**Hand-over after the visit to the harbour survey firm**

They inspect steel hulls afloat and in dock, and divers are their largest expense. They want a tethered, tracked magnetic crawler that carries a video camera over the hull. We would build 20 a year.

**Use**
- It works in salt water to 30 m (IP68), and in air on the dry hull.
- It must cling to walls and flat bottoms through 0.5 mm of paint, with at least five times its own weight, and stay put when power fails.
- It crosses weld beads up to 4 mm high, wet or dry, and travels at 5 m a minute or more.
- It passes through gaps 230 mm wide and 200 mm high. Yet the camera must also be able to look from at least 200 mm above the plate, from 30° above level to 45° below.
- One person lowers it by hand: 8 kg at most.
- Their own fitter changes worn tracks on the quay with hand tools.

**What it must fit**
- Their camera: 38 mm across, 113 mm long, M34 x 1 thread at the nose, 0.35 kg with plug and hanging cable. It has its own cable to the surface.
- Their surface unit: 48 V, 125 W continuous, RS-485, over 30 m of tether with 0.75 mm² power cores and a four-pole M12 connector.
- Their safety line: 2.5 mm wire rope with a soft eye, always rigged.

**Money and making**
- Works cost should stay under 9,000 euro without camera and surface unit.
- We are a small machine shop with three-axis mills and lathes. We have no gear-cutting machines, and one fitter does the assembly.

# The design

## What the hull asks of it

I budget 6 kg and calculate with 7 kg, or 69 N. Five times that is about 350 N of pull through paint. At 30 m the sea presses with 0.3 MPa. The hardest drive case is turning on the spot on a wall, where the treads scrub sideways under the full magnetic pull. I estimate 8 N m a track for it, still to be tested.

## Magnets that stay still

A magnet on every link is the obvious layout. But only 151.5 mm of the track lies flat, about 24 of its 92 links, so three quarters of the magnets would do nothing. Instead, one N52 block of 100 x 25 x 10 mm a track stays still, and the chain runs past it.

Two pole shoes of 430 stainless steel lead its flux down both sides of the chain, to 2.8 mm above the plate. I estimate 570 N for both tracks on bare steel and 480 N on 0.5 mm of paint. Wet rubber with a friction of only 0.3 then holds 144 N on a wall.

The poles slide on the backs of the chain's tabs over 0.8 mm wear strips, so the chain's bushes carry none of the pull. An acetal rail steers the chain. The frame is aluminium, because steel there would short the magnet.

## A chain with hard pins

The track is a stainless 04C chain, 6.35 mm pitch, with a rubber pad bonded on each link. No pad spans a joint. The 35-tooth sprocket has a pitch radius of 35.4 mm, so 14 N m at the peak pulls 395 N. That is 36 MPa on a pin 2.3 mm thick in a bush 4.8 mm long.

Soft stainless pins would wear, and plain steel would rust and divert flux. I therefore order surface-hardened 316 pins and a working load of 0.4 kN. The supplier has to confirm this.

The bronze idler sits in a fork on an M4 stud in the chain's plane. Its 720 N at the peak only compresses the stud: 720 / 8.78 mm² = 82 MPa.

## Two motors in a narrow hull

A track motor with encoder and brake is 128 mm long before its shaft. The hull's bay is 130 mm wide and also holds the shaft housings. Motors across the hull don't fit within 230 mm overall, so they lie lengthwise and drive through 2:1 bevel gears.

Each gives 5 N m at 54 rpm: 5 x 2 x 0.95 = 9.5 N m at 27 rpm, against the 8 needed. The chain runs at 35 x 6.35 x 27 / 60 = 100 mm/s. The brake holds 6 N m at the motor's output. The whole weight on one track asks for only 69 N x 0.0354 m = 2.4 N m at the sprocket.

Each pinion has its own bearing pair, so the motor's shaft passes only torque. The 12 mm drive shaft runs in a 6901 and a 6001. The chain pulls 22 mm outside the outer one and loads it with 395 x 38.5 / 16.5 = 0.92 kN. Tooth forces add to that, so the margin at the peak is small and has to be worked out before release. A pin with 0.3 mm of radial play steadies the shaft's outer end against knocks.

## Keeping the sea out

At 20 a year a casting pattern doesn't pay. The hull is one 6061 tub, milled from a block and black anodised, with a flat lid. The sea presses the lid on with 236 x 135 mm x 0.3 MPa = 9.6 kN, so the 32 M3 screws mainly keep the O-ring closed at the surface.

Pockets thin the side walls to 2.2 mm to save weight. The main panel, 76 x 56 mm, sees about 0.42 x 0.3 x (56 / 2.2)² = 82 MPa. Smaller pockets open into it, but at any length it sees only 82 x 0.5 / 0.42 = 98 MPa, which even doubled at their corners stays under the 240 where 6061-T6 yields. Each drive shaft has two lip seals in series on a ground, chromed track, behind a greased lip that keeps grit away.

## A camera that is low and high

A fixed mast that looks from 200 mm can't pass a 200 mm gap. The camera therefore rides on an arm of 108.5 mm, which folds forward over the lid from a shoulder 122.5 mm above the plate. A pan axis would need another drive and seal, and the tracks already turn the vehicle.

Arm, clamp and camera with its hanging cable weigh about 0.8 kg. All of it at the tilt axis needs 0.85 N m. The shoulder's 0.35 N m motor drives a 20:1 worm at about 31%: 2.2 N m, which I rate at 1.8 to allow for the seals. The tilt carries about 0.2 kg of camera some 20 mm off its axis and, at worst, 0.15 kg of cable hanging 125 mm behind it: 0.04 + 0.18 = 0.22 N m, plus the cable's stiffness. It has 0.08 x 24 x 0.31 = 0.6 N m, rated 0.5.

At under 50% the worms can't be driven back, so they and the gearboxes hold the arm without power. Tolerance rings in the wheels slip at 3 and 0.9 N m, before a knock breaks a tooth. Angle sensors read the arm's own shafts, so a slip doesn't lose the position.

## What we make and what we buy

Milled aluminium and turned 316 suit our shop and this volume, and the flat cover plates start as laser-cut blanks. We turn the worms, but buy the bevel gears and worm wheels, since we can't cut them. Motors, bearings, seals, chain and converter are catalogue or ordered parts. The rubber pads, 184 in each crawler, are worth a mould.

## Power and leads

The tether's cores have about 1.56 ohm, so 2.6 A loses 4 V. A potted converter on the motor bracket turns what arrives into a steady 24 V, and the speed doesn't depend on the cable. One board drives all four motors.

The tilt lead runs through the hollow shoulder shaft into a duct walled off from the gears. The camera's cable stays outside the hull. The safety line's eye turns on a stainless bollard at the stern.

## Assembly, and a new track on the quay

The motor bracket goes in with both motors on it, then the two shaft cartridges from outside, then the board. The shoulder and arm are built aside and screwed to the lid, which closes the hull for a vacuum test. Jacking screws let each magnet into its frame slowly.

For a new track, the front plate and tensioner come off. The closed chain is laid on slack, and the tensioner is pushed forward into the loop and screwed down.

## Check against the brief

The model that follows doesn't yet have the changes that I ask for below, and it isn't released until they are in.

- **Width:** met, 204 mm of 230.
- **Height:** met, 165 mm of 200 folded, and 174 mm with the camera tipped as far as the controller allows there.
- **Mass:** met by estimate. The budget is 6 kg, and the pieces add up to nearer 6.9, which leaves the stronger magnets 1.1 of the 8 allowed.
- **Hold of five weights:** about seven on 0.5 mm of paint, to be tested. Thick paint or fouling takes much of it away, so the safety line stays rigged.
- **Hold without power:** met by calculation, through the brakes.
- **Speed:** met by calculation, 6 m a minute against 5.
- **Weld beads of 4 mm:** missed in air. By estimate it crosses 4 mm square-on under water but only 3 mm in air, and must take higher beads at a slant. The magnets and poles must pull harder when a bead lifts the track, by an amount still to be worked out and tried over 4 mm on a dry wall. That adds mass and scrubs the treads harder, and the drive has only 9.5 - 8 = 1.5 N m to spare, so a turn on the spot must be tried with them too. Plate edges aren't worked out.
- **View:** met by calculation, 42° up to 99° down with the arm upright. The window is 245 mm up when level. When it looks 45° down, the shoulder, the arm and the camera's offset, less the reach of its nose, leave it at 122.5 + 108.4 + 10.3 - 38.2 = 203 mm, enough to let the 1.25 mm treads wear. An arm 10 mm shorter would miss the 200 mm by 7 mm. At that angle the lower half of the picture also shows our own lid; the firm must say if that will do.
- **30 m, IP68:** to be tested, after the lid, 3.5 mm thick at its ends, is worked out. The 430 poles pit in salt water and still need a coating.
- **Supply:** not shown. 48 V x 2.6 A = 125 W leaves no margin, so the draw must be measured. Peaks draw 3.9 A, which the firm must allow, or the current limits come down.
- **Camera, tether and line:** the first two met, with a 38 mm clamp and a four-pole M12 connector. The line isn't yet: a ready-made eye that passes the bollard's 14 mm flange can also slip off it, so I have to ask for its size and add a wider washer under the bollard's screw.
- **Track change with hand tools:** to be tested.
- **Cost:** not costed, and to be set against the 9,000 euro before release. Bought gears, the flat lid, laser-cut plates and one magnet a track serve it.

The controller alone keeps the camera off the hull while the arm moves. That saves linkage, but relies on both angle sensors, so it must stop the arm when either fails. This still has to be written and tried.

design.py (build123d, millimetres) builds the pieces and their assembly, and ends with product, the parts list, where each made piece names the folder of its shop programs. Its other words: bodies: what moves as one, the first standing still; joins: how the copies of a body hold; joints: a tree, each at 0 in the pose drawn; after: joints that move first; stops: copies that meet at the end of a range; couples: gears, screws, belts and cables; cables: drawn only; order: each copy with the way it comes from, and how far; show: about six seconds of the product at work; yearly: how many are made in a year; spec: the ratings, loads, sizes and flows of such a product; drives: what moves each axis; tools: tool points with their payload; tolerances: datums, sizes and fits that matter, by piece. Part 1 of 4:

FILE: design.py
"""Tethered magnetic hull crawler: two chain tracks over fixed magnets, and a camera on a folding arm."""
import functools
import math

from build123d import *


# ---- Threads and fits
PITCH = {2: 0.4, 2.5: 0.45, 3: 0.5, 4: 0.7, 5: 0.8, 6: 1, 8: 1, 12: 1.5, 34: 1}
CLEAR = {2: 2.4, 2.5: 2.9, 3: 3.4, 4: 4.5, 6: 6.4}
FLAT_HEAD = {2: 4.4, 3: 5.5, 4: 8.4}  # rims of countersunk heads: M2 ISO 10642, M3 and M4 ISO 7046
SINK = {2: 4.5, 3: 6.3, 4: 9.4}  # their countersinks, ISO 15065
BUTTON_HEAD = {4: 7.6, 6: 10.5}  # ISO 7380
CAP_HEAD = {2: 3.8, 2.5: 4.5, 3: 5.5, 4: 7}  # ISO 4762
PLAY = 0.04  # running and sliding fits, taken off the shaft
PRESS = 0.03
LEAD_IN = 0.3
DOWEL, DOWEL_SLIP = 3, 3.03  # the hole that holds a dowel, and the one that slips over it
DOWEL_TIGHT = 2.99  # for a dowel that only its fit keeps in
DOWEL_SLOT = (4.5, 5.5)  # length and depth: the second dowel of a long pair only stops the piece turning
BEARINGS = {"6001": (12, 28, 8), "6901": (12, 24, 6), "6902": (15, 28, 7), "6802": (15, 24, 5), "698": (8, 19, 6), "687": (7, 14, 5)}
NUTS = {3: (5.5, 2.4), 4: (7, 2.2)}  # across flats, and height: M3 ISO 4032, M4 ISO 4035
CUTTER_R = 3.3  # inside corners that a 6 mm end mill leaves
CORD, GROOVE_W, GROOVE_H = 1.5, 2.0, 1.15  # small O-rings and their grooves

# ---- Hull and lid
HULL_L, HULL_W, HULL_CORNER = 251, 151, 6
KEEL_Z = 19  # ground clearance
RIM_Z, LID_T = 89, 6
DECK_Z = RIM_Z + LID_T
BOW = ((78, KEEL_Z), (HULL_L / 2, 71))  # the sloped plates at both ends
STERN = ((-101, KEEL_Z), (-HULL_L / 2, 50.5))
SIDE_WALL, END_WALL, FLOOR_Z, BAY_R = 10.5, 9.5, 23.2, 9.3
SIDE_POCKETS = ((-36, 40, 22, 78), (-46, 74, 22, 45), (-70, 40, 65, 78), (58, 74, 22, 78))  # lighten the wall behind each track: back, front, foot and top
SIDE_POCKET_DEEP, SIDE_POCKET_R = 8.3, 6.3
PAD_X, PAD_Z, PAD_GAP = (-71, -57), 32, (17, 45)  # seat of the motor bracket, cut through between these y
STERN_STEPS = [(FLOOR_Z + 3.5 * k, -99.5 - 2.7 * k) for k in range(1, 6)]  # the floor climbs the slopes in steps (z, x)
BOW_STEPS = [(FLOOR_Z + 3.5 * k, 76.8 + 3.2 * k) for k in range(1, 12)]
FLOOR_X, FULL_Z = (-99.5, 76.8), (44.6, 66)  # ends of the floor, and where the bay reaches the end walls
LID_SCREWS = [(27.5 * i, 72 * s) for s in (-1, 1) for i in range(-4, 5)] + [(122 * s, 21 * i) for s in (-1, 1) for i in range(-3, 4)]
LID_POCKET, LID_PAD = (230, 128, 1.5), 54  # relief in its underside, round a square pad under the shoulder block
LID_END_POCKET = (39, 2.5)  # deeper at both ends, where the sea bends it least: length and depth
LID_CORD, LID_GROOVE_W, LID_GROOVE_H = 2, 2.7, 1.5
LID_SEAL = (HULL_L - 14.7, HULL_W - 15.7, 11)  # length, width and corner radius on the cord's middle
LUG = ((125.5, 24), (139, 12.5), (139, 8), (134.5, 0))  # half of a fishtail lug
LUG_HOLES, LUG_HOLE_D = ((128.5, 0), (128.5, 17.5), (128.5, -17.5), (133.5, 9.4), (133.5, -9.4)), 3
LID_PORT, LID_PORT_D = (-12, 12.25), 10  # cable way to the shoulder
GLAND_Z = 71.5
TEST_PLUG = (36, GLAND_Z)  # y, z in the stern
EYE, EYE_L, ROPE_D = (-53, 82), 16, 2.5  # the load line's spliced eye: y and z on the stern, and length
BOLLARD = (14, 9, 1, 4, 6)  # flange and neck diameters, where the neck begins and ends, and height
GUSSET = ((-116, -41), (-116, -65), (-100, -65))  # takes the bollard's screw 10 deep
ANODE_AT, ANODE_D, ANODE_T = (-64, 10), 30, 6  # its screw reaches bare metal
BOARD_X, BOARD_L, BOARD_W, BOARD_T, BOARD_CORNER = 20, 84, 98, 1.6, 3  # over the track motors
BOARD_HOLES = [(36 * i, 44.5 * j) for i in (-1, 1) for j in (-1, 1)]
BOSS_D, BOSS_Z = 7.5, 38.5
RIB_W = 8  # across the floor under the board's rear bosses, so that the sea doesn't splay their standoffs
STANDOFF_M = 3  # both threads, major diameter
STANDOFF_PITCH = 0.5  # thread pitch
STANDOFF_L = 30  # length of the hexagon, the height that it gives
STANDOFF_STUD = 6  # stud length
STANDOFF_AF = 5.5  # width across flats
STANDOFF_DEPTH = 6  # female thread depth
BOARD_Z = BOSS_Z + STANDOFF_L
SOCKETS = {"tether": (-BOARD_L / 2, 0), "right": (BOARD_L / 2, -28), "left": (BOARD_L / 2, 28), "shoulder": (BOARD_L / 2, 9), "tilt": (BOARD_L / 2, -9)}  # at its edges
PEG_D, PEG_IN, PEG_APART = 3, 4.58, 4.7  # Molex Micro-Fit 3.0 right-angle sockets
PEGS = [(PEG_IN - BOARD_L / 2, 0)] + [(BOARD_L / 2 - PEG_IN, SOCKETS[hand][1] + PEG_APART / 2 * j) for hand in ("right", "left") for j in (-1, 1)]

# ---- Tracks. Their pieces lie with x forward, y up and z outward from the chain's middle.
TRACK_Y = 88
HULL_SIDE = HULL_W / 2 - TRACK_Y
TRACK_HALF = 11
CHAIN_P, LINKS, ROLLER_D, PIN_D, PIN_L, PLATE_H = 6.35, 92, 3.3, 2.3, 7.9, 6  # ISO 606 chain 04C-1
INNER_W, INNER_OVER, OUTER_W, OUTER_OVER = 3.1, 4.8, 4.9, 6.4
TAB_L, TAB_W, TAB_T, TAB_H, TAB_HOLE_D, TAB_HOLES = 5.6, 21.4, 0.75, 4.75, 3.4, 14.3  # its K1 attachment, on every link
TREAD_T, TREAD_STUD = 1.25, (3.3, 0.7)  # a pad a link, keyed into the tabs' holes
RUN_Z = TAB_H + TREAD_T
TAB_BACK = TAB_H - TAB_T  # from the pins to the face that slides
SLIDE_Z = RUN_Z - TAB_BACK
AXLE = (-93, 50)
SPROCKET_N, IDLER_N, TOOTH_W, TOOTH_TIP = 35, 12, 2.8, 1.6
TOOTH_RELIEF = (2.5, 0.65)  # length and depth on each side: the teeth find a chain that runs 0.8 off centre
SPROCKET_R, IDLER_R = (CHAIN_P / 2 / math.sin(math.pi / n) for n in (SPROCKET_N, IDLER_N))
LIGHT_N, LIGHT_R, LIGHT_D, LIGHT_TURN = 9, 24, 13, 11
HUB_D, HUB_SCREW_R = 13, 10.5
HEEL_X, HEEL_R, TOE_X, TOE_R = -90, 18, 61.5, 14  # the chain's bends at both ends of the flat run
IDLER_NEAR, TENSION_ANGLE = (109, 71.3), 20
MID_X = 2
# One magnet a track lies between two poles, which slide on the tabs' backs on a wear strip.
# Over this gap of 2.8 the two units pull about 570 N on bare plate and 480 N on 0.5 of paint, seven times the weight.
# Both magnets lie with north to the left, so that their stray fields cancel in the plane that the shoulder's sensor reads.
MAGNET_L, MAGNET_H, MAGNET_W, MAGNET_Z, POTTING = 100, 25, 10, 12, 0.1
MAGNET_TOP = MAGNET_Z + MAGNET_H
STRIP_T = 0.8
POLE_Z, POLE_IN = SLIDE_Z + STRIP_T, MAGNET_W / 2 + POTTING  # the chain's pins pass between the poles
POLE_L, POLE_T, POLE_TAIL, TAIL_R = 101.6, TRACK_HALF - POLE_IN, (-62, 8.3), 1.5  # the tail's end and top: it keeps the heel down on a weld
POLE_SEAM = (1, 0.3)
POLE_STEP, POLE_BACK_T, POLE_SKI = 21.7, 3.7, (6, 1.5)  # thinner behind the side plate
POLE_EARS, EAR_Z, EAR_R = (-28, 20), 41.3, 4.2  # from the middle, the other way round on the left pole
JACK_X = 32.5  # threads for two jacking screws that let the magnet in slowly
RAIL_X, RAIL_Z, RAIL_SCREWS = (-88, 61.5), 9.5, (-62, 56.5)
FIN_T, FIN_Z, FIN_RUNS, FIN_POINT = 2.7, 7.8, ((-87, -67), (-57, 51.5)), (4, 0.8)
SHOE_ROOM, SHOE_GAP, SHOE_EASE = 37.5, 0.5, 10  # round the sprocket, to the poles, and more radius at the bends for the flat tabs
HEEL_BOLT, TOE_BOLT, TOE_PIN = (-54.5, 15.5), (61.5, 15.5), (68, 23)
HEEL_NOSE, TOE_NOSE = (10.5, 13.5), (22, 26.5)  # heights between which the shoes run out
FRAME_L, FRAME_Z, FRAME_TOP, FRAME_R, FRAME_OUT = 112, 22, 69, 5, 9
SPROCKET_ROOM = MID_X - FRAME_L / 2 - AXLE[0]
FRAME_SCREWS = [(MID_X + 44.5 * i, 51) for i in (-1, 1)]
FRAME_PINS = [(MID_X + 50.5 * i, 60) for i in (-1, 1)]
FRAME_WINDOW, FRAME_BOSS_Z, FRAME_LEG_X = (76, 45.5, 66.5), 41.5, -49.5  # length, from and to
HORN_TAIL_X, HORN_Z, HORN_INSET = -76, 34, 3.5
TONGUE, TONGUE_BLEND = (-71, 47), 4.3  # tip and top
TOP_RAIL_L, TOP_RAIL_T, TOP_RAIL_FOOT, TOP_RAIL_Z, TOP_RAIL_SCREW = 96, 2.5, 4, 82.1, (42.5, -7)
PLATE_T = 3
REAR_PLATE = ((-61.5, 8.5), (-61.5, 42.5), (-66, 48), (-91, 58.5), (-99.5, 56), (-103.5, 37), (-103.5, 15), (-85, 8.5))
REAR_PLATE_SCREWS = ((-66.7, 43), (-66.7, 34))
REAR_PLATE_BOLT, REAR_SHOE_SCREW = (-68.8, 15.5), (-76, 12.3)
FRONT_PLATE = ((53.5, 5), (73, 5), (73, 8), (91, 28), (87, 34), (65, 34), (65, 11), (53.5, 11))  # its corner lies inside the tread
FRONT_PLATE_SCREWS = ((69.4, 30), (77.4, 30))
# The tension stud stands in the chain's plane, so the idler's load, 720 N at the peak, only compresses it: 82 MPa. It takes up 4 mm of wear.
FORK_H, FORK_BACK, FORK_THROAT, FORK_GAP, STUD_L = 14, -22, -15.2, 8.8, 28
IDLER_PIN_D, IDLER_HUB_D, IDLER_HUB_W = 7, 15, FORK_GAP - 0.3
GUIDE_D, GUIDE_Z = 4, -7.4  # the pin keeps the fork square, and carries no thrust
GUIDE_TIGHT, GUIDE_SLIP = GUIDE_D - 0.01, GUIDE_D + 0.03
TENSION_BLOCK, TENSION_W, TENSION_SLOT = (-37, -27.5), 21, FORK_H + 0.1  # the fork slides in the slot, which takes knocks on the idler
TENSION_FOOT, TENSION_SCREW = (-8, 38, 6), (-28, 14.5)  # front, width and thickness
TENSION_TAPER = (-22, 24)  # the foot narrows from here to this width, to pass inside the chain
TENSION_CHEEKS = (-21, -15, 3)  # back, front and top: a spanner reaches the nut behind them

# ---- Track drives
SHAFT_D, SEAL_D, SEAL_OD, SEAL_W, SEAL_LEAD = 12, 16, 24, 5, 2
BEARING_SEAT_D, WHEEL_SEAT_D = SHAFT_D + 0.005, SHAFT_D - 0.012  # ground k5 and g6
RELIEF_DEEP, RELIEF_W = 0.1, 1.1  # where the grinding wheel runs out: DIN 509, drawn square
FLANGE_D, FLANGE_BACK, SHAFT_NOSE, SHAFT_SHOULDER = 28, -5.5, 8, -19
SPACER_D, LONG_SPACER, WHEEL_SHIM = 15, 9.5, (SHAFT_D, 16, 0.5)  # the shim is chosen to set the backlash
OUTER_BEARING = SHAFT_SHOULDER - BEARINGS["6901"][2]
INNER_BEARING = OUTER_BEARING - LONG_SPACER - BEARINGS["6001"][2]
HOUSING_D, HOUSING_FLANGE, HOUSING_T, HOUSING_TUBE, HOUSING_NOSE, HOUSING_WAY = 42, 58, 3.5, 34, -6, 46
HOUSING_LIP = (FLANGE_D + 0.8, -2.4)  # bore and end: it shrouds the shaft's flange, and the gap is packed with grease against grit
HOUSING_WAIST = (30, -32)  # diameter, and where it begins in front of the inner bearing
HOUSING_FLAT, HOUSING_TURN = 25, 218  # the flange's flat follows the stern's slope
HOUSING_SCREW_R, HOUSING_SCREW_ANGLES = 25.5, (-140, -60, 60, 140)
HOUSING_GROOVE, HOUSING_END, SEAL_SEAT = -17.5, INNER_BEARING - 3.5, HOUSING_NOSE - 1 - 2 * SEAL_W
CLIP_GROOVE_D, CLIP_GROOVE_W, CLIP_T = 29.4, 1.3, 1.2  # DIN 472, 28 x 1.2
KEY_W, KEY_L, KEY_SUNK = 4, 10, 2.5  # DIN 6885
STEADY_D, STEADY_BUSH, STEADY_PLAY = 8, (10, 8), 0.6  # the pin takes knocks on the sprocket, and runs free otherwise
SHAFT_HOLLOW = (8, 22)  # lightens the shaft behind that bush, and is filled with grease: diameter, and depth from the nose
BEVEL_M, BEVEL_FACE, BEVEL_BACKLASH = 1, 7, 0.15
# Bevel gears: teeth and the mate's teeth; from the cones' apex to the front face, the back face and the hub's end; hub diameter
BEVEL_WHEEL = dict(n=40, mate=20, front=8, back=12.5, end=20, hub=19)
BEVEL_PINION = dict(n=20, mate=40, front=14.3, back=20.7, end=40, hub=15.012)  # m5, for its bearings
PINION_BORE, PINION_PLAY = 13.5, 0.07  # D10: the motor's shaft floats in it, and passes only torque
APEX = INNER_BEARING - WHEEL_SHIM[2] - BEVEL_WHEEL["end"]
SHAFT_END = APEX + BEVEL_WHEEL["front"] + 0.3
DRIVE_Y = TRACK_Y + APEX
BRACKET_X, BRACKET_W, BRACKET_TOP = (22.5, 42.5), 92, 17.5  # back and motor face
BRACKET_EARS, BRACKET_FOOT = (122, 8), 12  # width over the ears and their height, and their length
BRACKET_MID = BRACKET_X[0] + BRACKET_FOOT / 2
# Each pinion runs in a 6902, which takes its thrust, and a floating 6802. At the peak they carry 1.7 and 0.75 kN, of static ratings of 2.2 and 1.1.
PINION_SPACER, PINION_FLOAT = (17, 5), 0.5  # diameter and length
PINION_STEP = BRACKET_X[0] + BEARINGS["6902"][2]
PINION_TAIL = PINION_STEP + PINION_SPACER[1]
BRACKET_SCREWS = [(BRACKET_MID, y) for y in (-55.5, 0, 55.5)]
BRACKET_PINS = [(BRACKET_MID, 48.5 * j) for j in (-1, 1)]
KEEPER_Y = DRIVE_Y - 17  # a screw's head keeps each pinion's 6902 against its shoulder
CONVERTER, CONVERTER_EARS, CONVERTER_SOCKET = (32, 66, 10), (12, 84, 2), (4, 9, 7)  # along, across and high; the bracket under it leads its heat to the hull
CONVERTER_X, CONVERTER_SCREWS = sum(BRACKET_X) / 2, [(0, 38 * j) for j in (-1, 1)]
CONVERTER_SOCKET_Y = (0, 20)  # input and output
MOTOR_PLATE, MOTOR_PLATE_SCREWS, MOTOR_SPIGOT = (42, 32, 5.5), [(17.5 * i, 10 * j) for i in (-1, 1) for j in (-1, 1)], (20, 2)
# Gear motors: diameter, lengths of gearbox, motor and tail, boss diameter and height, shaft diameter and length, bolt circle, thread, holes
TRACK_MOTOR = dict(d=32, gear=43, can=60, tail=25, boss=(16, 2), shaft=(8, 21), circle=27, thread=3, holes=(45, 135, 225, 315))
SHOULDER_MOTOR = dict(d=22, gear=28, can=33, tail=2, boss=(12, 1.5), shaft=(4, 18), circle=18, thread=2, holes=(45, 135, 225, 315))
TILT_MOTOR = dict(d=16, gear=22, can=28, tail=2, boss=(7, 1.5), shaft=(3, 13), circle=12, thread=2, holes=(45, 225))
SHAFT_FLAT, MOTOR_KEY = 0.5, (3, 11, 1.2)  # the track motor's key: width, length and how far it stands out

# ---- Shoulder
WORM_Q, BACKLASH = 12, 0.15  # worm diameter and backlash in modules
SHIM_T = 0.3  # chosen at assembly to take up each worm's end float
SHOULDER = (-14.5, 122.5)
TOP_Z, HOOD_BACK, HOOD_W, JOINT_X, FLANGE_T, FLANGE_W = 135.5, -118, 57, -40.3, 5, 80
HOOD_MID = (DECK_Z + TOP_Z) / 2
HOOD_BAY = (52, 33.7, 71.5)  # width, height and depth
HOOD_END_POCKET = (1, 3)  # thins the end wall: how far inside the bay's walls, and depth
HOOD_SEAL = (HOOD_BAY[0] + 3, HOOD_BAY[1] + 3, BAY_R + 1.5)
HOOD_SCREWS = [(34 * i, 15 * j) for i in (-1, 1) for j in (-1, 1)]
BLOCK_FRONT, BLOCK_W, BLOCK_BLEND = 3.5, 43, 6.5
FOOT_FRONT, FOOT_W, FOOT_Z, FOOT_R = 17, 60, 107, 8
GEAR_BAY = (-25, -4, -11.5, 7.5, 132, 6.3)  # back, front, near and far side, roof and corner radius
DUCT = (-23, -1, 6.5, 119)  # keeps the leads out of the gear bay: back, front, width and roof
PROBE_D, PROBE_L, PROBE_DEEP = 5, 12, 7  # reads the magnet in the shaft, from the duct's front end
PROBE_AT = (DUCT[1] - DUCT[2] / 2, LID_PORT[1])
BLOCK_SCREWS = [(x, 19 * j) for x in (-29, 4) for j in (-1, 1)]
BLOCK_PINS = ((-12.5, -21), (-12.5, 21))
BLOCK_SEAL, BLOCK_SEAL_X = (49, 54, 7), -12.5
BLOCK_POCKET, BLOCK_POCKET_Z = (36, 9, 12.5), 126.5  # lightens it over the worm, inside the hood's seal: width, height and depth
BLOCK_PORT_Y, BLOCK_PORT_D = 13.4, 4  # way for the shoulder motor's lead
BLOCK_STUD = (-15, 131)
SHOULDER_M, SHOULDER_N, SHOULDER_FACE = 0.8, 20, 7
SHOULDER_C = SHOULDER_M * (SHOULDER_N + WORM_Q) / 2
SHOULDER_WORM_Z = SHOULDER[1] - SHOULDER_C
# The rear bearing takes the worm's thrust both ways. Its tip floats in a plain bush that stays in the block, so worm and motor screw out past the wheel as one.
SHOULDER_SEATS, SHOULDER_SET_Z, SHOULDER_FLOAT = (-17.5, 11), -15, 1  # the bearing's shoulder and the bush's mouth; room beyond the tip
WORM_BUSH, WORM_WAY = (5, 9, 5), 13  # bore, outside and length; the bore that the worm passes
SHOULDER_REAR = SHOULDER_SEATS[0] - BEARINGS["698"][2]
WORM_CLIP = (7.6, 0.9, 0.8)  # DIN 471, 8 x 0.8: the groove's diameter and width, and the thickness
SHOULDER_HUB, SHOULDER_RECESS = (13, 7), 16
SHOULDER_PLATE, SHOULDER_PLATE_SCREWS = (36, 22, 4), [(13 * i, 5.5 * j) for i in (-1, 1) for j in (-1, 1)]
PIVOT_D, BUSH_D, BUSH_L, BUSH_FLANGE, BUSH_FLANGE_T = 8, 12, 4.5, 14.5, 1
SHOULDER_D, SHOULDER_SEAT_D = 14, 10  # the shaft's far journal and the wheel's seat
SEAL_BUSH, SHOULDER_BUSH = (PIVOT_D, 14, 7.5, 16), (SHOULDER_D, 19, 6, 22)  # acetal: bore, seat, length and flange
SEAL_BUSH_PRESS, SEAL_BUSH_PLAY = 0.05, 0.08  # the play allows for the bore's closing in its seat
WAVE, SHOULDER_RING_L, TILT_RING_L = 0.5, 10, 8  # tolerance rings in the arm's wheels: they slip before a knock breaks a tooth
ANGLE_MAGNET = (4, 6)  # magnetised across, in the tilt shaft's end
SHOULDER_MAGNET = (8, 8)  # magnetised along, and potted with epoxy in a cross hole of the shoulder shaft
THRUST_WASHER = (8.1, 15, 1.5)
REST_AT, REST_D, REST_H, REST_ANGLE = (69, 45), 20, 10, -1  # rubber rest under the far link

# ---- Arm. Its pieces lie with x along the arm from the shoulder and z to the left.
ARM_L, ARM_DROOP = 108.5, 1.8
NEAR_Y, NEAR_T, NEAR_H = -33.5, 9.5, 25.4
NEAR_WINDOW, NEAR_RECESS, NEAR_EYE = (22.5, 9, 16), (59, 42, 19, 1.5), (72, 9)
NEAR_EDGE_HOLES = (20.5, 47.5, 55, 77)
PIVOT_PROUD = 2
FAR_Y, FAR_T, FAR_H, FAR_RISE = 30.5, 29.5, 33, 3.5
FAR_BAY_H, FAR_BAY_END, FAR_WALL, FAR_STEP = 28, 3.5, 3, (80, 7.5)
COVER_T, COVER_PLUG, COVER_SCREW, COVER_LEAD = 2, 4.5, 13.5, 0.4
COVER_HOLLOW = (45, 106, 20, 4)  # middle, length, width and depth
ARM_FLANGE_D, ARM_FLANGE_Y, ARM_SCREW_R, ARM_SEAL_D = 24, BLOCK_W / 2 + BUSH_FLANGE_T + 0.1, 6.5, 17.5
ARM_BORE, ARM_EXIT = 5, (4, 17, 60, 135)  # cable way: bore, and a slanted exit (diameter, from, slant, direction)
ARM_MAGNET_Y, ARM_MAGNET_WAY = 9, ARM_EXIT[3] + 90  # square to the exit: it points at its probe with the arm half raised
ARM_PIN = (ARM_SCREW_R, 0)  # clocks the far link to the shaft's flat, and so to the near link
PRY_D, PRY_NOTCH = 6, (1, 1.2, 135)  # under each end of the cover: how far its middle lies outside, depth and direction
TILT_M, TILT_N, TILT_FACE, TILT_Y = 0.5, 24, 5, 46.5
TILT_C = TILT_M * (TILT_N + WORM_Q) / 2
TILT_SEAT_D, TILT_HUB, TILT_COLLAR_D, TILT_END = 7, (10.5, 5), 10, 53
TILT_SENSOR = (12, 4, 2.5)  # faces the shaft's end: diameter, thickness and depth in the cover
TILT_RANGE, STOP_R, STOP_L, STOP_SLOT = (-2, 178), 10, 8, (3.2, 2.5)  # a pin in the clamp runs in a slot (width, depth) of the far link
LEAD_PLUG, LEAD_PLUG_AT = (14, 8, 4), (44, 5)  # joins the tilt motor and its sensor to their lead
TILT_SEATS, TILT_NOSE = (-19, -14), -7.3  # along the worm: its two bearings' shoulders and the bracket's nose
TILT_SET_Z, TILT_BACK = sum(TILT_SEATS) / 2, TILT_SEATS[0] - 5 - SHIM_T
TILT_FOOT, TILT_SCREWS = (-4.7, 4), ((87.5, -7.5), (98, -7.5))  # the foot's inner edge and thickness
TILT_ROOM = 0.3  # between the bracket and the bay's lower wall
TILT_PLATE, TILT_PLATE_RELIEF, TILT_PLATE_SCREWS = (16, 3), 10.5, ((11, -4.5), (11, 4.5))
TILT_HEADS = 0.5  # the motor's screws lie so far under the plate's face, clear of the bearing
PIVOT_FLAT = 0.7

# ---- Camera. x along its axis from the tilt axis, y to the left, z up.
CAMERA_Y, CAMERA_RISE, CAMERA_PITCH = 5, 14.5, 11
CAMERA_D, CAMERA_BACK, CAMERA_FRONT = 38, -59, 73
CAMERA_NOSE = (34, 12, 20)  # M34 x 1 thread for the hood: diameter, from, to
CAMERA_SNOUT, WINDOW_X = 32, 54  # the hood leaves a view of about 75 degrees
CLAMP_X, CLAMP_Y, CLAMP_Z = (-13.5, 10.5), (-27.8, 24.3), (-23, 27)
CLAMP_ROUND, CLAMP_SLIT, CLAMP_SCREWS, CLAMP_SEAT = (9, 4), 3, ((-9.3, -23.4), (6.3, -23.4)), 9
TRUNNION_DEEP = 7
FITTING_AF, FITTING_L, PLUG_L, PLUG_D = 16, 9, 44, (18, 22)

# ---- Tether and leads
LEAD_D, TRACK_LEAD_D, POWER_LEAD_D, SMALL_LEAD_D, SENSOR_LEAD_D = 6, 4, 3.5, 2, 1.4
LEAD_SLEEVE, EXIT_SLEEVE_AT = (2.5, 4, 4), 2.8  # lines the arm's small cable holes: bore, outside and length
CONNECTOR_AT, CONNECTOR_TO, CONNECTOR_L = (-178, -25, 55), (-167, -116, 49), 46
CLIP_AT, CLIP_TO = (-146, -94, 55), (-142, -143, 49)


# ======== Sketches and cutters
def turned(outside, inside=None):
    """A round piece about z from (diameter, z) corners of its outside and of its bore, both with z rising."""
    inside = inside or [(0, outside[0][1]), (0, outside[-1][1])]
    with BuildPart() as piece:
        with BuildSketch(Plane.XZ):
            Polygon(*[(d / 2, z) for d, z in [*outside, *inside[::-1]]], align=None)
        revolve(axis=Axis.Z)
    return piece.part


def stepped(*steps, ends=LEAD_IN):
    """Corners of a shaft from its (diameter, from, to) steps, with both ends chamfered; a bore takes negative ends."""
    corners = [(d, z) for d, a, b in steps for z in sorted({a, b})]
    (d0, z0), (d1, z1) = corners[0], corners[-1]
    return [(d0 - 2 * ends, z0), (d0, z0 + abs(ends)), *corners[1:-1], (d1, z1 - abs(ends)), (d1 - 2 * ends, z1)] if ends else corners


def bored(*steps, lead=0.0, point=False):
    """A hole down from z = 0 in (diameter, depth) steps, with a chamfered mouth and a drill's point if asked."""
    first = steps[0][0]
    corners = [(first + 2 * lead, 0), (first, -lead)] if lead else [(first, 0)]
    for k, (d, depth) in enumerate(steps):
        corners += [(d, -steps[k - 1][1])] * (k > 0) + [(d, -depth)]
    d, z = corners[-1]
    return turned(corners[::-1], [(0, z - 0.3 * d * point), (0, 0)])


def tap_depths(d, grip):
    """How deep a blind hole is tapped and drilled for a screw that goes grip deep."""
    return round(grip + 1.6 * PITCH[d], 1), round(grip + 3.3 * PITCH[d], 1)


def tapped(d, grip):
    return bored(*zip((d, d - PITCH[d]), tap_depths(d, grip)), point=True)


def sunk(d, depth, below=0.0):
    return bored((CLEAR[d], depth), lead=(SINK[d] - CLEAR[d]) / 2 + below)


def counterbored(d, head, depth):
    return bored((CAP_HEAD[d] + 0.6, head), (CLEAR[d], depth))


def pinned(d, depth):
    """A blind reamed hole for a dowel."""
    return bored((d, depth + 0.3), (round(d - 0.2, 1), depth + 1), lead=LEAD_IN, point=True)


def slotted(turn=0):
    """A blind slot that slips over a dowel, turned so many degrees from its face's x."""
    with BuildPart() as slot:
        with BuildSketch():
            SlotOverall(DOWEL_SLOT[0], DOWEL_SLIP, rotation=turn)
        extrude(amount=-DOWEL_SLOT[1])
    return slot.part


def cut(plane, spots, cutter):
    """Takes the cutter out of the piece being built, at each spot of a face."""
    with Locations(*[plane.location * Pos(*spot) for spot in spots]):
        add(cutter, mode=Mode.SUBTRACT)


def facing(way, at=0.0):
    """The face at a coordinate that looks along "+x", "-x", ...; its own x is the first of the other two axes."""
    normal = Vector(*[(way[1] == c) * (1 if way[0] == "+" else -1) for c in "xyz"])
    return Plane(Vector(*[at * (way[1] == c) for c in "xyz"]), (0, 1, 0) if way[1] == "x" else (1, 0, 0), normal)


def holes(way, at, spots, cutter):
    """Holes in that face, with spots given in the piece's own other two coordinates."""
    flip = -1 if way in ("-x", "+y", "-z") else 1
    cut(facing(way, at), [(a, flip * b) for a, b in spots], cutter)


def polar(r, angles, centre=(0, 0)):
    return [(centre[0] + r * math.cos(math.radians(a)), centre[1] + r * math.sin(math.radians(a))) for a in angles]


CORNERS = (45, 135, 225, 315)


def groove(size, width):
    """The plan of an O-ring's groove about a rounded rectangle."""
    length, across, r = size
    with BuildSketch() as plan:
        RectangleRounded(length + width, across + width, r + width / 2)
        RectangleRounded(length - width, across - width, r - width / 2, mode=Mode.SUBTRACT)
    return plan.sketch


def corner(sketch, spot):
    return sketch.vertices().sort_by_distance(spot)[0]


def tooth_tip(n, r):
    return r + TOOTH_TIP - 1.5 * r * (1 - math.cos(math.pi / n))


def sprocket_outline(n, r):
    """Teeth for the 04C-1 chain, with a roller's seat on the x axis."""
    seat, half = ROLLER_D / 2 + 0.05, math.pi / n
    wrap = math.radians(60 - 45 / n)
    foot = Vector(r - seat * math.cos(wrap), seat * math.sin(wrap))
    tip = Vector(tooth_tip(n, r), 0).rotate(Axis.Z, math.degrees(half - 0.35 / r))
    belly = (foot + tip) / 2 + (tip - foot).normalized().rotate(Axis.Z, -90) * 0.1
    other = lambda p: Vector(p.X, -p.Y)
    with BuildSketch() as teeth:
        with BuildLine():
            for k in range(n):
                turn = lambda p, more=0: p.rotate(Axis.Z, 360 * (k + more) / n)
                ThreePointArc(turn(other(tip)), turn(other(belly)), turn(other(foot)))
                ThreePointArc(turn(other(foot)), turn(Vector(r - seat, 0)), turn(foot))
                ThreePointArc(turn(foot), turn(belly), turn(tip))
                Line(turn(tip), turn(other(tip), 1))
        make_face()
    return teeth.sketch


def sprocket_disc(n, r):
    """Those teeth about z = 0, relieved on both sides."""
    (length, deep), tip = TOOTH_RELIEF, tooth_tip(n, r)
    with BuildPart() as disc:
        extrude(sprocket_outline(n, r), TOOTH_W / 2, both=True)
        with BuildSketch(Plane.XZ):
            Polygon((tip - length, TOOTH_W / 2), (tip + length, TOOTH_W / 2 - 2 * deep), (tip + length, TOOTH_W / 2), align=None)
            mirror(about=Plane.XZ)
        revolve(axis=Axis.Z, mode=Mode.SUBTRACT)
    return disc.part


def half_tooth(m, r, thinner, at):
    """Half the angle of a 20 degree involute tooth at a radius, in radians."""
    pressure, involute = math.radians(20), lambda a: math.tan(a) - a
    return (math.pi * m / 2 - thinner) / 2 / r + involute(pressure) - involute(math.acos(min(r * math.cos(pressure) / at, 1)))


def wheel_teeth(m, n, face):
    """A right-handed worm wheel's rim about z = 0, with a tooth on the x axis. It is hobbed into its throat; the flanks are drawn helical."""
    r = m * n / 2
    base, root, tip = r * math.cos(math.radians(20)), r - 1.25 * m, r + 1.2 * m
    twist = math.degrees(face / WORM_Q / r)
    with BuildSketch(Plane.XY.offset(-face / 2)) as teeth:
        with BuildLine():
            for k in range(n):
                at = lambda radius, side, more=0: polar(radius, [360 * (k + more) / n - twist / 2 + side * math.degrees(half_tooth(m, r, BACKLASH * m, radius))])[0]
                for side in (-1, 1):
                    Line(at(root, side), at(base, side))
                    ThreePointArc(at(base, side), at(r, side), at(tip, side))
                ThreePointArc(at(tip, -1), at(tip, 0), at(tip, 1))
                ThreePointArc(at(root, 1), at(root, 0, 0.5), at(root, -1, 1))
        make_face()
    with BuildPart() as rim:
        add(Solid.extrude_linear_with_rotation(teeth.sketch.face(), (0, 0, -face / 2), (0, 0, face), twist))
        with Locations(Rot(0, 0, 180 / n)):
            Torus(m * (n + WORM_Q) / 2, m * (WORM_Q / 2 - 1), mode=Mode.SUBTRACT)
    return rim.part


def bevel_gear(n, mate, front, back, end, hub):
    """A straight bevel gear above its cone's apex at the origin, with a gap on the x axis."""
    m, cone = BEVEL_M, math.atan2(n, mate)
    pitch, up = Vector(m * n / 2, 0, m * mate / 2), Vector(math.cos(cone), 0, -math.sin(cone))
    small, r = 1 - BEVEL_FACE / pitch.length, pitch.X / math.cos(cone)
    tip, root = pitch + up * m, r - 1.25 * m
    down_to = lambda start, z: (2 * (start.X - (z - start.Z) / math.tan(cone)), z)
    radii = [root] * (root < r * math.cos(math.radians(20))) + [max(root, r * math.cos(math.radians(20))), r, r + 1.3 * m]
    flank = [(at * math.sin(a), at * math.cos(a) - r) for at in radii for a in [math.pi * m / 2 / r - half_tooth(m, r, BEVEL_BACKLASH / 2, at)]]
    with BuildPart() as gap:
        for size in (0.9 * small, 1.05):
            with BuildSketch(Plane(pitch * size, (0, -1, 0), pitch)):
                with BuildLine():
                    right, left = ([(side * u * size, v * size) for u, v in flank] for side in (1, -1))
                    ThreePointArc(*right[-3:])
                    Line(right[-1], left[-1])
                    ThreePointArc(*left[:-4:-1])
                    Polyline(*left[-3::-1], *right[:-2])
                make_face()
        loft(ruled=True)
    with BuildPart() as gear:
        add(turned([down_to(pitch * small, front), (2 * tip.X * small, tip.Z * small), (2 * tip.X, tip.Z), down_to(pitch, back), (hub, back), (hub, end - LEAD_IN), (hub - 2 * LEAD_IN, end)]))
        with PolarLocations(0, n):
            add(gap.part, mode=Mode.SUBTRACT)
    return gear.part


def worm_gap(m):
    """Width of a worm's groove at its root."""
    return round(m * (math.pi / 2 - 2.5 * math.tan(math.radians(20))), 2)


def cut_worm(m, half):
    """Cuts a single right-handed start from z = -half to half in the piece being built; a groove crosses the x axis."""
    lead, root, high = math.pi * m, m * (WORM_Q / 2 - 1.25), 2.35 * m
    foot, mouth = worm_gap(m) / 2, worm_gap(m) / 2 + high * math.tan(math.radians(20))
    with BuildPart() as turn:
        with BuildSketch(Plane.XZ):
            Polygon((root, -foot), (root + high, -mouth), (root + high, mouth), (root, foot), align=None)
        sweep(path=Edge.make_helix(lead, lead, root), is_frenet=True)
    with BuildPart() as length:
        Cylinder(m * WORM_Q, 2 * half + 0.2)
    turns = math.ceil(half / lead + 0.5)
    for k in range(-turns, turns):
        for coil in (turn.part.moved(Pos(0, 0, k * lead)) & length.part or Part()).solids():
            add(coil, mode=Mode.SUBTRACT)


# ======== The chain's way: clockwise over the sprocket, the idler, the toe and the heel
def bends(idler):
    return [(Vector(*AXLE), SPROCKET_R), (idler, IDLER_R), (Vector(TOE_X, RUN_Z + TOE_R), TOE_R), (Vector(HEEL_X, RUN_Z + HEEL_R), HEEL_R)]


def normals(wheels):
    """Outward direction, in degrees, of each straight run from one bend to the next."""
    runs = [(b - a, ra - rb) for (a, ra), (b, rb) in zip(wheels, wheels[1:] + wheels[:1])]
    return [math.degrees(math.atan2(run.Y, run.X) + math.acos(less / run.length)) for run, less in runs]


def pins_round(idler):
    """The pins, a pitch apart from a roller's seat near the top of the sprocket, and one more."""
    wheels = bends(idler)
    out, way = normals(wheels), []
    for k, (centre, r) in enumerate(wheels * 2):
        start = out[k % 4 - 1] if k else 90 + 360 / SPROCKET_N
        sweep_angle = (start - out[k % 4]) % 360
        way += polar(r, [start - sweep_angle * i / 200 for i in range(201)], (centre.X, centre.Y))
    pins, k = [way[0]], 0
    while len(pins) <= LINKS:
        while math.dist(way[k + 1], pins[-1]) < CHAIN_P:
            k += 1
        (ax, ay), (bx, by), (px, py) = way[k], way[k + 1], pins[-1]
        run = math.dist(way[k], way[k + 1])
        ux, uy = (bx - ax) / run, (by - ay) / run
        along, aside = (px - ax) * ux + (py - ay) * uy, (py - ay) * ux - (px - ax) * uy
        along += math.sqrt(CHAIN_P ** 2 - aside ** 2)
        pins.append((ax + ux * along, ay + uy * along))
    return pins


def tensioned():
    """Where the tensioner holds the idler when the chain is just taut."""
    near, far = -6.0, 6.0
    for _ in range(24):
        idler = Vector(*polar((near + far) / 2, [TENSION_ANGLE], IDLER_NEAR)[0])
        pins = pins_round(idler)
        near, far = ((near + far) / 2, far) if pins[-1][0] > pins[0][0] else (near, (near + far) / 2)
    return idler, [Vector(*p) for p in pins[:-1]]


IDLER, PINS = tensioned()
_, RAMP, _, HEEL_RAMP = normals(bends(IDLER))
NOSE_PIN = max(PINS, key=lambda p: p.X) - IDLER
IDLER_TURN = math.degrees(math.atan2(NOSE_PIN.Y, NOSE_PIN.X))
LINK_PLACES = [Location((p + q) / 2, math.degrees(math.atan2(q.Y - p.Y, q.X - p.X))) for p, q in zip(PINS, PINS[1:] + PINS[:1])]
TENSION_SCREWS = [tuple(IDLER + Vector(TENSION_SCREW[0], TENSION_SCREW[1] * j).rotate(Axis.Z, TENSION_ANGLE))[:2] for j in (-1, 1)]


def on_ramp(inset, z, heel=False):
    """The point at a height on a line that runs inset inside the pins of the front ramp, or of the one behind the heel."""
    x, r, way = (HEEL_X, HEEL_R, HEEL_RAMP) if heel else (TOE_X, TOE_R, RAMP)
    (x0, z0), = polar(r - inset, [way], (x, RUN_Z + r))
    return x0 - (z - z0) * math.tan(math.radians(way)), z


# ======== Hull
HOUSING_SCREWS = polar(HOUSING_SCREW_R, [HOUSING_TURN + a for a in HOUSING_SCREW_ANGLES], AXLE)
BOSSES = [(BOARD_X + x, y) for x, y in BOARD_HOLES]
RIB_X = [BOSSES[0][0] + RIB_W / 2 * i for i in (-1, 1)]


def hull_tub():
    """The hull with all that is cut from above and below."""
    bay_w, bay_end = HULL_W - 2 * SIDE_WALL, HULL_L / 2 - END_WALL
    with BuildPart() as hull:
        with BuildSketch(Plane.XY.offset(KEEL_Z)) as plan:
            Rectangle(HULL_L, HULL_W)
            chamfer(plan.vertices(), HULL_CORNER / 2)
        extrude(amount=RIM_Z - KEEL_Z)
        with BuildSketch(Plane.XZ):
            for foot, head in (BOW, STERN):
                Polygon(*[foot, (head[0], foot[1]), head][::1 if foot[0] > 0 else -1], align=None)
        extrude(amount=HULL_W, both=True, mode=Mode.SUBTRACT)
        levels = [(FLOOR_Z, FLOOR_X[0], PAD_X[0]), (FLOOR_Z, PAD_X[1], RIB_X[0]), (FLOOR_Z, RIB_X[1], FLOOR_X[1]), (PAD_Z, *FLOOR_X)]
        levels += [(z, x, PAD_X[0]) for z, x in (*STERN_STEPS, (FULL_Z[0], -bay_end))]
        levels += [(z, RIB_X[1], x) for z, x in (*BOW_STEPS, (FULL_Z[1], bay_end))]
        for z, back, front in levels:
            with BuildSketch(Plane.XY.offset(z)):
                with Locations(((back + front) / 2, 0)):
                    Rectangle(front - back, bay_w)
                Polygon(*GUSSET, align=None, mode=Mode.SUBTRACT)
                offset(amount=-BAY_R, kind=Kind.INTERSECTION)
                offset(amount=BAY_R)
            extrude(amount=RIM_Z - z, mode=Mode.SUBTRACT)
        with BuildSketch(Plane.XY.offset(FLOOR_Z)):
            with Locations(*[(sum(PAD_X) / 2, side * sum(PAD_GAP) / 2) for side in (-1, 1)]):
                Rectangle(PAD_X[1] - PAD_X[0], PAD_GAP[1] - PAD_GAP[0])
        extrude(amount=PAD_Z - FLOOR_Z, mode=Mode.SUBTRACT)
        with BuildSketch(Plane.XY.offset(FLOOR_Z)):
            with Locations(*BOSSES):
                Circle(BOSS_D / 2)
        extrude(amount=BOSS_Z - FLOOR_Z)
        holes("+z", BOSS_Z, BOSSES, tapped(3, STANDOFF_STUD + 0.5))
        extrude(groove(LID_SEAL, LID_GROOVE_W).moved(Pos(0, 0, RIM_Z)), -LID_GROOVE_H, mode=Mode.SUBTRACT)
        holes("+z", RIM_Z, LID_SCREWS, tapped(3, 6))
        holes("+z", PAD_Z, [(AXLE[0] + x, y) for x, y in BRACKET_SCREWS], tapped(4, 6))
        holes("+z", PAD_Z, [(AXLE[0] + x, y) for x, y in BRACKET_PINS], pinned(DOWEL, 5))
        holes("-z", KEEL_Z, [ANODE_AT], tapped(4, 6))
    return hull.part


def make_hull():
    with BuildPart() as hull:
        add(hull_tub())
        for side, way in ((-1, "-y"), (1, "+y")):
            wall = side * HULL_W / 2
            with BuildSketch(Plane.XZ.offset(-wall)):
                for back, front, foot, top in SIDE_POCKETS:
                    with Locations((back, foot)):
                        RectangleRounded(front - back, top - foot, SIDE_POCKET_R, align=Align.MIN)
            extrude(amount=side * SIDE_POCKET_DEEP, mode=Mode.SUBTRACT)
            holes(way, wall, [AXLE], bored((HOUSING_D, HOUSING_WAY), lead=0.6))
            holes(way, wall, HOUSING_SCREWS, tapped(3, 6.5))
            holes(way, wall, FRAME_SCREWS + TENSION_SCREWS, tapped(4, 6))
            holes(way, wall, FRAME_PINS, pinned(DOWEL, 5))
        holes("-x", -HULL_L / 2, [(0, GLAND_Z)], bored((12, END_WALL)))  # M12 x 1.5 for the gland
        holes("-x", -HULL_L / 2, [TEST_PLUG], bored((8, END_WALL)))  # M8 x 1 for the vacuum test plug
        holes("-x", -HULL_L / 2, [EYE], tapped(6, 10))
    return hull.part


def make_lid():
    with BuildPart() as lid:
        with BuildSketch() as plan:
            Rectangle(HULL_L, HULL_W)
            chamfer(plan.vertices(), HULL_CORNER)
            with PolarLocations(0, 2):
                Polygon(*[(x, -y) for x, y in LUG], *LUG[-2::-1], align=None)
            fillet(plan.vertices().filter_by(lambda v: abs(v.X) > LUG[0][0] - 1 and abs(v.Y) < LUG[0][1] + 1), 3.3)  # round for the cutter
        extrude(amount=LID_T)
        with BuildSketch():
            RectangleRounded(*LID_POCKET[:2], BAY_R)
            with Locations((BLOCK_SEAL_X, 0)):
                RectangleRounded(LID_PAD, LID_PAD, 6, mode=Mode.SUBTRACT)
        extrude(amount=LID_POCKET[2], mode=Mode.SUBTRACT)
        with BuildSketch():
            with GridLocations(LID_POCKET[0] - LID_END_POCKET[0], 0, 2, 1):
                RectangleRounded(LID_END_POCKET[0], LID_POCKET[1], BAY_R)
        extrude(amount=LID_END_POCKET[1], mode=Mode.SUBTRACT)
        holes("+z", LID_T, LID_SCREWS, sunk(3, LID_T))
        holes("+z", LID_T, [(x * end, y) for x, y in LUG_HOLES for end in (-1, 1)], bored((LUG_HOLE_D, LID_T)))
        holes("+z", LID_T, BLOCK_SCREWS, bored((CLEAR[4], LID_T)))
        holes("+z", LID_T, BLOCK_PINS, bored((DOWEL_TIGHT, LID_T), lead=LEAD_IN))
        holes("+z", LID_T, [LID_PORT], bored((LID_PORT_D, LID_T), lead=0.5))
    return lid.part


def make_control_board():
    with BuildPart() as board:
        with BuildSketch():
            RectangleRounded(BOARD_L, BOARD_W, BOARD_CORNER)
            with Locations(*BOARD_HOLES):
                Circle(1.6, mode=Mode.SUBTRACT)
            with Locations(*PEGS):
                Circle(PEG_D / 2, mode=Mode.SUBTRACT)
        extrude(amount=BOARD_T)
    return board.part


BOLLARD_SECTIONS = (stepped((BOLLARD[0], 0, BOLLARD[2]), (BOLLARD[1], *BOLLARD[2:4]), (BOLLARD[0], *BOLLARD[3:])), stepped((CLEAR[6], 0, BOLLARD[4]), ends=-LEAD_IN))


def make_load_line_bollard():
    """The line's eye lies captive in its neck, and turns to any pull."""
    return turned(*BOLLARD_SECTIONS)


# ======== Track drive
SEAT_STEP = OUTER_BEARING - LONG_SPACER
# What is ground, as (diameter, from, to). The seals' track is plunge-ground without lead and hard chromed, and a cone leads their lips onto it: DIN 3760.
WHEEL_SEAT = (WHEEL_SEAT_D, SHAFT_END, INNER_BEARING - WHEEL_SHIM[2])
BEARING_SEATS = ((BEARING_SEAT_D, INNER_BEARING, SEAT_STEP + RELIEF_W), (BEARING_SEAT_D, OUTER_BEARING - RELIEF_W, SHAFT_SHOULDER - RELIEF_W))
SEAL_TRACK = (SEAL_D, SHAFT_SHOULDER + SEAL_LEAD, FLANGE_BACK - RELIEF_W)
DRIVE_SHAFT = stepped(WHEEL_SEAT, BEARING_SEATS[0], (SHAFT_D - 2 * RELIEF_DEEP, BEARING_SEATS[0][2], BEARING_SEATS[1][1]),
                      BEARING_SEATS[1], (SHAFT_D - 2 * RELIEF_DEEP, BEARING_SEATS[1][2], SHAFT_SHOULDER), (SEAL_D - SEAL_LEAD, SHAFT_SHOULDER, SHAFT_SHOULDER),
                      SEAL_TRACK, (SEAL_D - 2 * RELIEF_DEEP, SEAL_TRACK[2], FLANGE_BACK), (FLANGE_D, FLANGE_BACK, -TOOTH_W / 2), (HUB_D - PLAY, -TOOTH_W / 2, SHAFT_NOSE), ends=0.5)
END_THREAD = (4, 8.7)
KEY_Z = SHAFT_END + 0.2 + KEY_L / 2
KEY_SLOT = (SHAFT_END - KEY_W / 2, KEY_Z + KEY_L / 2)  # the cutter's middle: the keyway runs out at the shaft's end

def make_drive_shaft():
    with BuildPart() as shaft:
        add(turned(DRIVE_SHAFT))
        holes("+z", SHAFT_NOSE, [(0, 0)], bored(STEADY_BUSH, SHAFT_HOLLOW, lead=LEAD_IN, point=True))
        holes("-z", SHAFT_END, [(0, 0)], tapped(*END_THREAD))
        holes("+z", -TOOTH_W / 2, polar(HUB_SCREW_R, CORNERS), bored((4, -TOOTH_W / 2 - FLANGE_BACK)))
        with BuildSketch(Plane.YZ.offset(SHAFT_D / 2 - KEY_SUNK)):
            with Locations((0, sum(KEY_SLOT) / 2)):
                SlotCenterToCenter(KEY_SLOT[1] - KEY_SLOT[0], KEY_W, rotation=90)
        extrude(amount=KEY_W, mode=Mode.SUBTRACT)
    return shaft.part


HOUSING = stepped((HOUSING_TUBE, HOUSING_END, HOUSING_WAIST[1]), (*HOUSING_WAIST, HULL_SIDE - SIDE_WALL), (HOUSING_D - PLAY, HULL_SIDE - SIDE_WALL, HOUSING_GROOVE - GROOVE_W / 2),
                  (HOUSING_D - 2 * GROOVE_H, HOUSING_GROOVE - GROOVE_W / 2, HOUSING_GROOVE + GROOVE_W / 2), (HOUSING_D - PLAY, HOUSING_GROOVE + GROOVE_W / 2, HULL_SIDE),
                  (HOUSING_FLANGE, HULL_SIDE, HULL_SIDE + HOUSING_T), (HOUSING_TUBE, HULL_SIDE + HOUSING_T, HOUSING_LIP[1]), ends=0.5)
CLIP_Z = INNER_BEARING - 0.05 - CLIP_GROOVE_W
INNER_SEAT, OUTER_SEAT = BEARINGS["6001"][1], BEARINGS["6901"][1]
# The inner bearing is held both ways, and the outer one floats.
BEARING_BORE = [(INNER_SEAT + 1, HOUSING_END),
                *stepped((INNER_SEAT, HOUSING_END + 0.5, CLIP_Z), (CLIP_GROOVE_D, CLIP_Z, CLIP_Z + CLIP_GROOVE_W), (INNER_SEAT, CLIP_Z + CLIP_GROOVE_W, SEAT_STEP),
                         (OUTER_SEAT + 2 * LEAD_IN, SEAT_STEP, SEAT_STEP), (OUTER_SEAT, SEAT_STEP + LEAD_IN, SHAFT_SHOULDER + 0.5), (SEAL_OD - 3, SHAFT_SHOULDER + 0.5, SEAL_SEAT), ends=0)]
SEAL_BORE = [(SEAL_OD - 3, SEAL_SEAT), (SEAL_OD, SEAL_SEAT), (SEAL_OD, HOUSING_NOSE - 1), (SEAL_OD + 0.7, HOUSING_NOSE),  # open to the outside, with a 20 degree lead-in
             (HOUSING_LIP[0], HOUSING_NOSE), (HOUSING_LIP[0], HOUSING_LIP[1] - LEAD_IN), (HOUSING_LIP[0] + 2 * LEAD_IN, HOUSING_LIP[1])]
HOUSING_BORE = BEARING_BORE + SEAL_BORE[1:]


def make_bearing_housing():
    with BuildPart() as housing:
        add(turned(HOUSING, HOUSING_BORE))
        with Locations((HOUSING_FLAT, 0, HULL_SIDE)):
            Box(HOUSING_FLANGE, HOUSING_FLANGE, HOUSING_T, align=(Align.MIN, Align.CENTER, Align.MIN), mode=Mode.SUBTRACT)
        holes("+z", HULL_SIDE + HOUSING_T, polar(HOUSING_SCREW_R, HOUSING_SCREW_ANGLES), sunk(3, HOUSING_T))
    return housing.part


SPACER_SECTIONS = stepped((SPACER_D, 0, LONG_SPACER), ends=0.2), stepped((SHAFT_D + 0.1, 0, LONG_SPACER), ends=-0.2)


def make_bearing_spacer():
    return turned(*SPACER_SECTIONS)


PINION_SPACER_SECTIONS = stepped((PINION_SPACER[0], 0, PINION_SPACER[1]), ends=0.2), stepped((BEARINGS["6902"][0] + 0.1, 0, PINION_SPACER[1]), ends=-0.2)


def make_pinion_spacer():
    return turned(*PINION_SPACER_SECTIONS)


def make_motor_bracket():
    """Carries both gear motors, their pinions' bearings and the converter, forward of the axle at its origin."""
    (back, face), (over, ear), sole = BRACKET_X, BRACKET_EARS, PAD_Z - AXLE[1]
    motors, head, tail = [(side * DRIVE_Y, 0) for side in (-1, 1)], BEARINGS["6902"], BEARINGS["6802"]
    with BuildPart() as bracket:
        with BuildSketch(Plane.YZ.offset(back)) as front:
            with Locations((0, sole)):
                Rectangle(BRACKET_W, BRACKET_TOP - sole, align=(Align.CENTER, Align.MIN))
                Rectangle(over, ear, align=(Align.CENTER, Align.MIN))
            fillet(front.vertices().filter_by(lambda v: abs(v.X) < over / 2 - 1), CUTTER_R)
        extrude(amount=BRACKET_FOOT)
        with BuildSketch(Plane.YZ.offset(back)) as body:
            with Locations((0, sole)):
                Rectangle(BRACKET_W, BRACKET_TOP - sole, align=(Align.CENTER, Align.MIN))
            fillet(body.vertices(), CUTTER_R)
        extrude(amount=face - back)
        holes("-x", back, motors, bored(head[1:], (tail[1], PINION_TAIL + tail[2] + PINION_FLOAT - back), (MOTOR_SPIGOT[0], face - back), lead=0.5))
        holes("-x", PINION_STEP, motors, bored((tail[1], 1), lead=LEAD_IN))
        holes("-x", back, [(side * KEEPER_Y, 0) for side in (-1, 1)], tapped(4, 6))
        holes("+x", face, motors, bored((MOTOR_SPIGOT[0], 1), lead=LEAD_IN))
        holes("+x", face, [(at + y, z) for at, _ in motors for y, z in MOTOR_PLATE_SCREWS], tapped(3, 6.5))
        holes("+z", BRACKET_TOP, [(CONVERTER_X + x, y) for x, y in CONVERTER_SCREWS], tapped(3, 6))
        holes("+z", BRACKET_TOP, BRACKET_SCREWS[1:2], counterbored(4, BRACKET_TOP - sole - ear, BRACKET_TOP - sole))
        holes("-z", sole, BRACKET_SCREWS, bored((CLEAR[4], ear)))
        holes("-z", sole, BRACKET_PINS[:1], pinned(DOWEL_SLIP, 5.2))
        holes("-z", sole, BRACKET_PINS[1:], slotted(90))
    return bracket.part


def motor_head(motor):
    """How deep the heads of a gear motor's screws lie in its plate."""
    return motor["thread"] + 0.2


def motor_plate(size, screws, thread, motor, spigot, recess=None):
    """Carries a gear motor behind z = 0; its spigot (diameter, height) centres it, and a recess leaves of that only a ring."""
    across, high, thick = size
    top = thick + spigot[1]
    with BuildPart() as plate:
        with BuildSketch():
            RectangleRounded(high, across, 4)
        extrude(amount=thick)
        with BuildSketch(Plane.XY.offset(thick)):
            Circle((spigot[0] - PLAY) / 2)
        extrude(amount=spigot[1])
        holes("+z", top, [(0, 0)], bored(*[(recess, spigot[1])] * bool(recess), (motor["boss"][0] + 0.05, top)))
        holes("+z", top, polar(motor["circle"] / 2, motor["holes"]), counterbored(motor["thread"], spigot[1] + motor_head(motor), top))
        holes("+z", thick, [(z, y) for y, z in screws], bored((CLEAR[thread], thick)))
    return plate.part


def make_track_motor_plate():
    return motor_plate(MOTOR_PLATE, MOTOR_PLATE_SCREWS, 3, TRACK_MOTOR, MOTOR_SPIGOT)


# ======== Track
def make_sprocket():
    with BuildPart() as sprocket:
        add(sprocket_disc(SPROCKET_N, SPROCKET_R))
        holes("+z", TOOTH_W / 2, polar(LIGHT_R, [LIGHT_TURN + 360 * k / LIGHT_N for k in range(LIGHT_N)]), bored((LIGHT_D, TOOTH_W)))
        holes("-z", -TOOTH_W / 2, [(0, 0)], bored((HUB_D, TOOTH_W), lead=LEAD_IN))
        holes("+z", TOOTH_W / 2, polar(HUB_SCREW_R, CORNERS), bored((CLEAR[4], TOOTH_W)))
    return sprocket.part


def make_idler():
    with BuildPart() as idler:
        add(sprocket_disc(IDLER_N, IDLER_R))
        Cylinder(IDLER_HUB_D / 2, IDLER_HUB_W)
        holes("+z", IDLER_HUB_W / 2, [(0, 0)], bored((IDLER_PIN_D, FORK_GAP), lead=LEAD_IN))
    return idler.part


IDLER_PIN_TIP = FORK_GAP / 2 + 2
IDLER_PIN, IDLER_THREAD = stepped((IDLER_PIN_D - PLAY, -TRACK_HALF, IDLER_PIN_TIP)), (4, 7.4)


def make_idler_pin():
    with BuildPart() as pin:
        add(turned(IDLER_PIN))
        holes("+z", IDLER_PIN_TIP, [(0, 0)], tapped(*IDLER_THREAD))
    return pin.part


def make_idler_fork():
    with BuildPart() as fork:
        with BuildSketch():
            Circle(FORK_H / 2)
            Rectangle(-FORK_BACK, FORK_H, align=(Align.MAX, Align.CENTER))
        extrude(amount=TRACK_HALF, both=True)
        with BuildSketch(Plane.XZ):
            with Locations((FORK_THROAT, 0)):
                Rectangle(40, FORK_GAP, align=(Align.MIN, Align.CENTER))
        extrude(amount=FORK_H, both=True, mode=Mode.SUBTRACT)
        holes("-z", -TRACK_HALF, [(0, 0)], bored((IDLER_PIN_D, TRACK_HALF + IDLER_PIN_TIP), lead=LEAD_IN))
        holes("+z", TRACK_HALF, [(0, 0)], sunk(4, TRACK_HALF))
        holes("-x", FORK_BACK, [(0, 0)], bored((4, FORK_THROAT - FORK_BACK)))
        holes("-x", FORK_BACK, [(0, GUIDE_Z)], pinned(GUIDE_TIGHT, 9))
    return fork.part


def make_tension_block():
    (back, front), (toe, across, thick), (waist, narrow) = TENSION_BLOCK, TENSION_FOOT, TENSION_TAPER
    with BuildPart() as block:
        with BuildSketch(Plane.XY.offset(HULL_SIDE)) as foot:
            half = [(toe, narrow / 2), (waist, across / 2), (back, across / 2)]
            Polygon(*[(x, -y) for x, y in half[::-1]], *half, align=None)
            fillet(foot.vertices(), 3)
        extrude(amount=thick)
        for heel, nose, high in (TENSION_CHEEKS, (back, front, TRACK_HALF)):
            with BuildSketch(Plane.XY.offset(HULL_SIDE)):
                with Locations(((heel + nose) / 2, 0)):
                    Rectangle(nose - heel, TENSION_W)
            extrude(amount=high - HULL_SIDE)
        with Locations((front, 0, 0)):
            Box(-front, TENSION_SLOT, -2 * HULL_SIDE, align=(Align.MIN, Align.CENTER, Align.CENTER), mode=Mode.SUBTRACT)
        holes("+z", HULL_SIDE + thick, [(TENSION_SCREW[0], TENSION_SCREW[1] * j) for j in (-1, 1)], bored((CLEAR[4], thick)))
        holes("+x", front, [(0, 0)], bored((CLEAR[4], front - back)))
        holes("+x", front, [(0, GUIDE_Z)], bored((GUIDE_SLIP, front - back), lead=LEAD_IN))
    return block.part


STEADY_PIN = stepped((STEADY_D - STEADY_PLAY, SHAFT_NOSE - STEADY_BUSH[1] + 0.5, SHAFT_NOSE + 1), (12, SHAFT_NOSE + 1, TRACK_HALF))


def make_steady_pin():
    return turned(STEADY_PIN, stepped((4, STEADY_PIN[0][1], TRACK_HALF), ends=0))


def pole_screws(hand):
    """hand: 1 for the pole that faces right, -1 for the other."""
    return [(MID_X + hand * x, EAR_Z) for x in POLE_EARS]
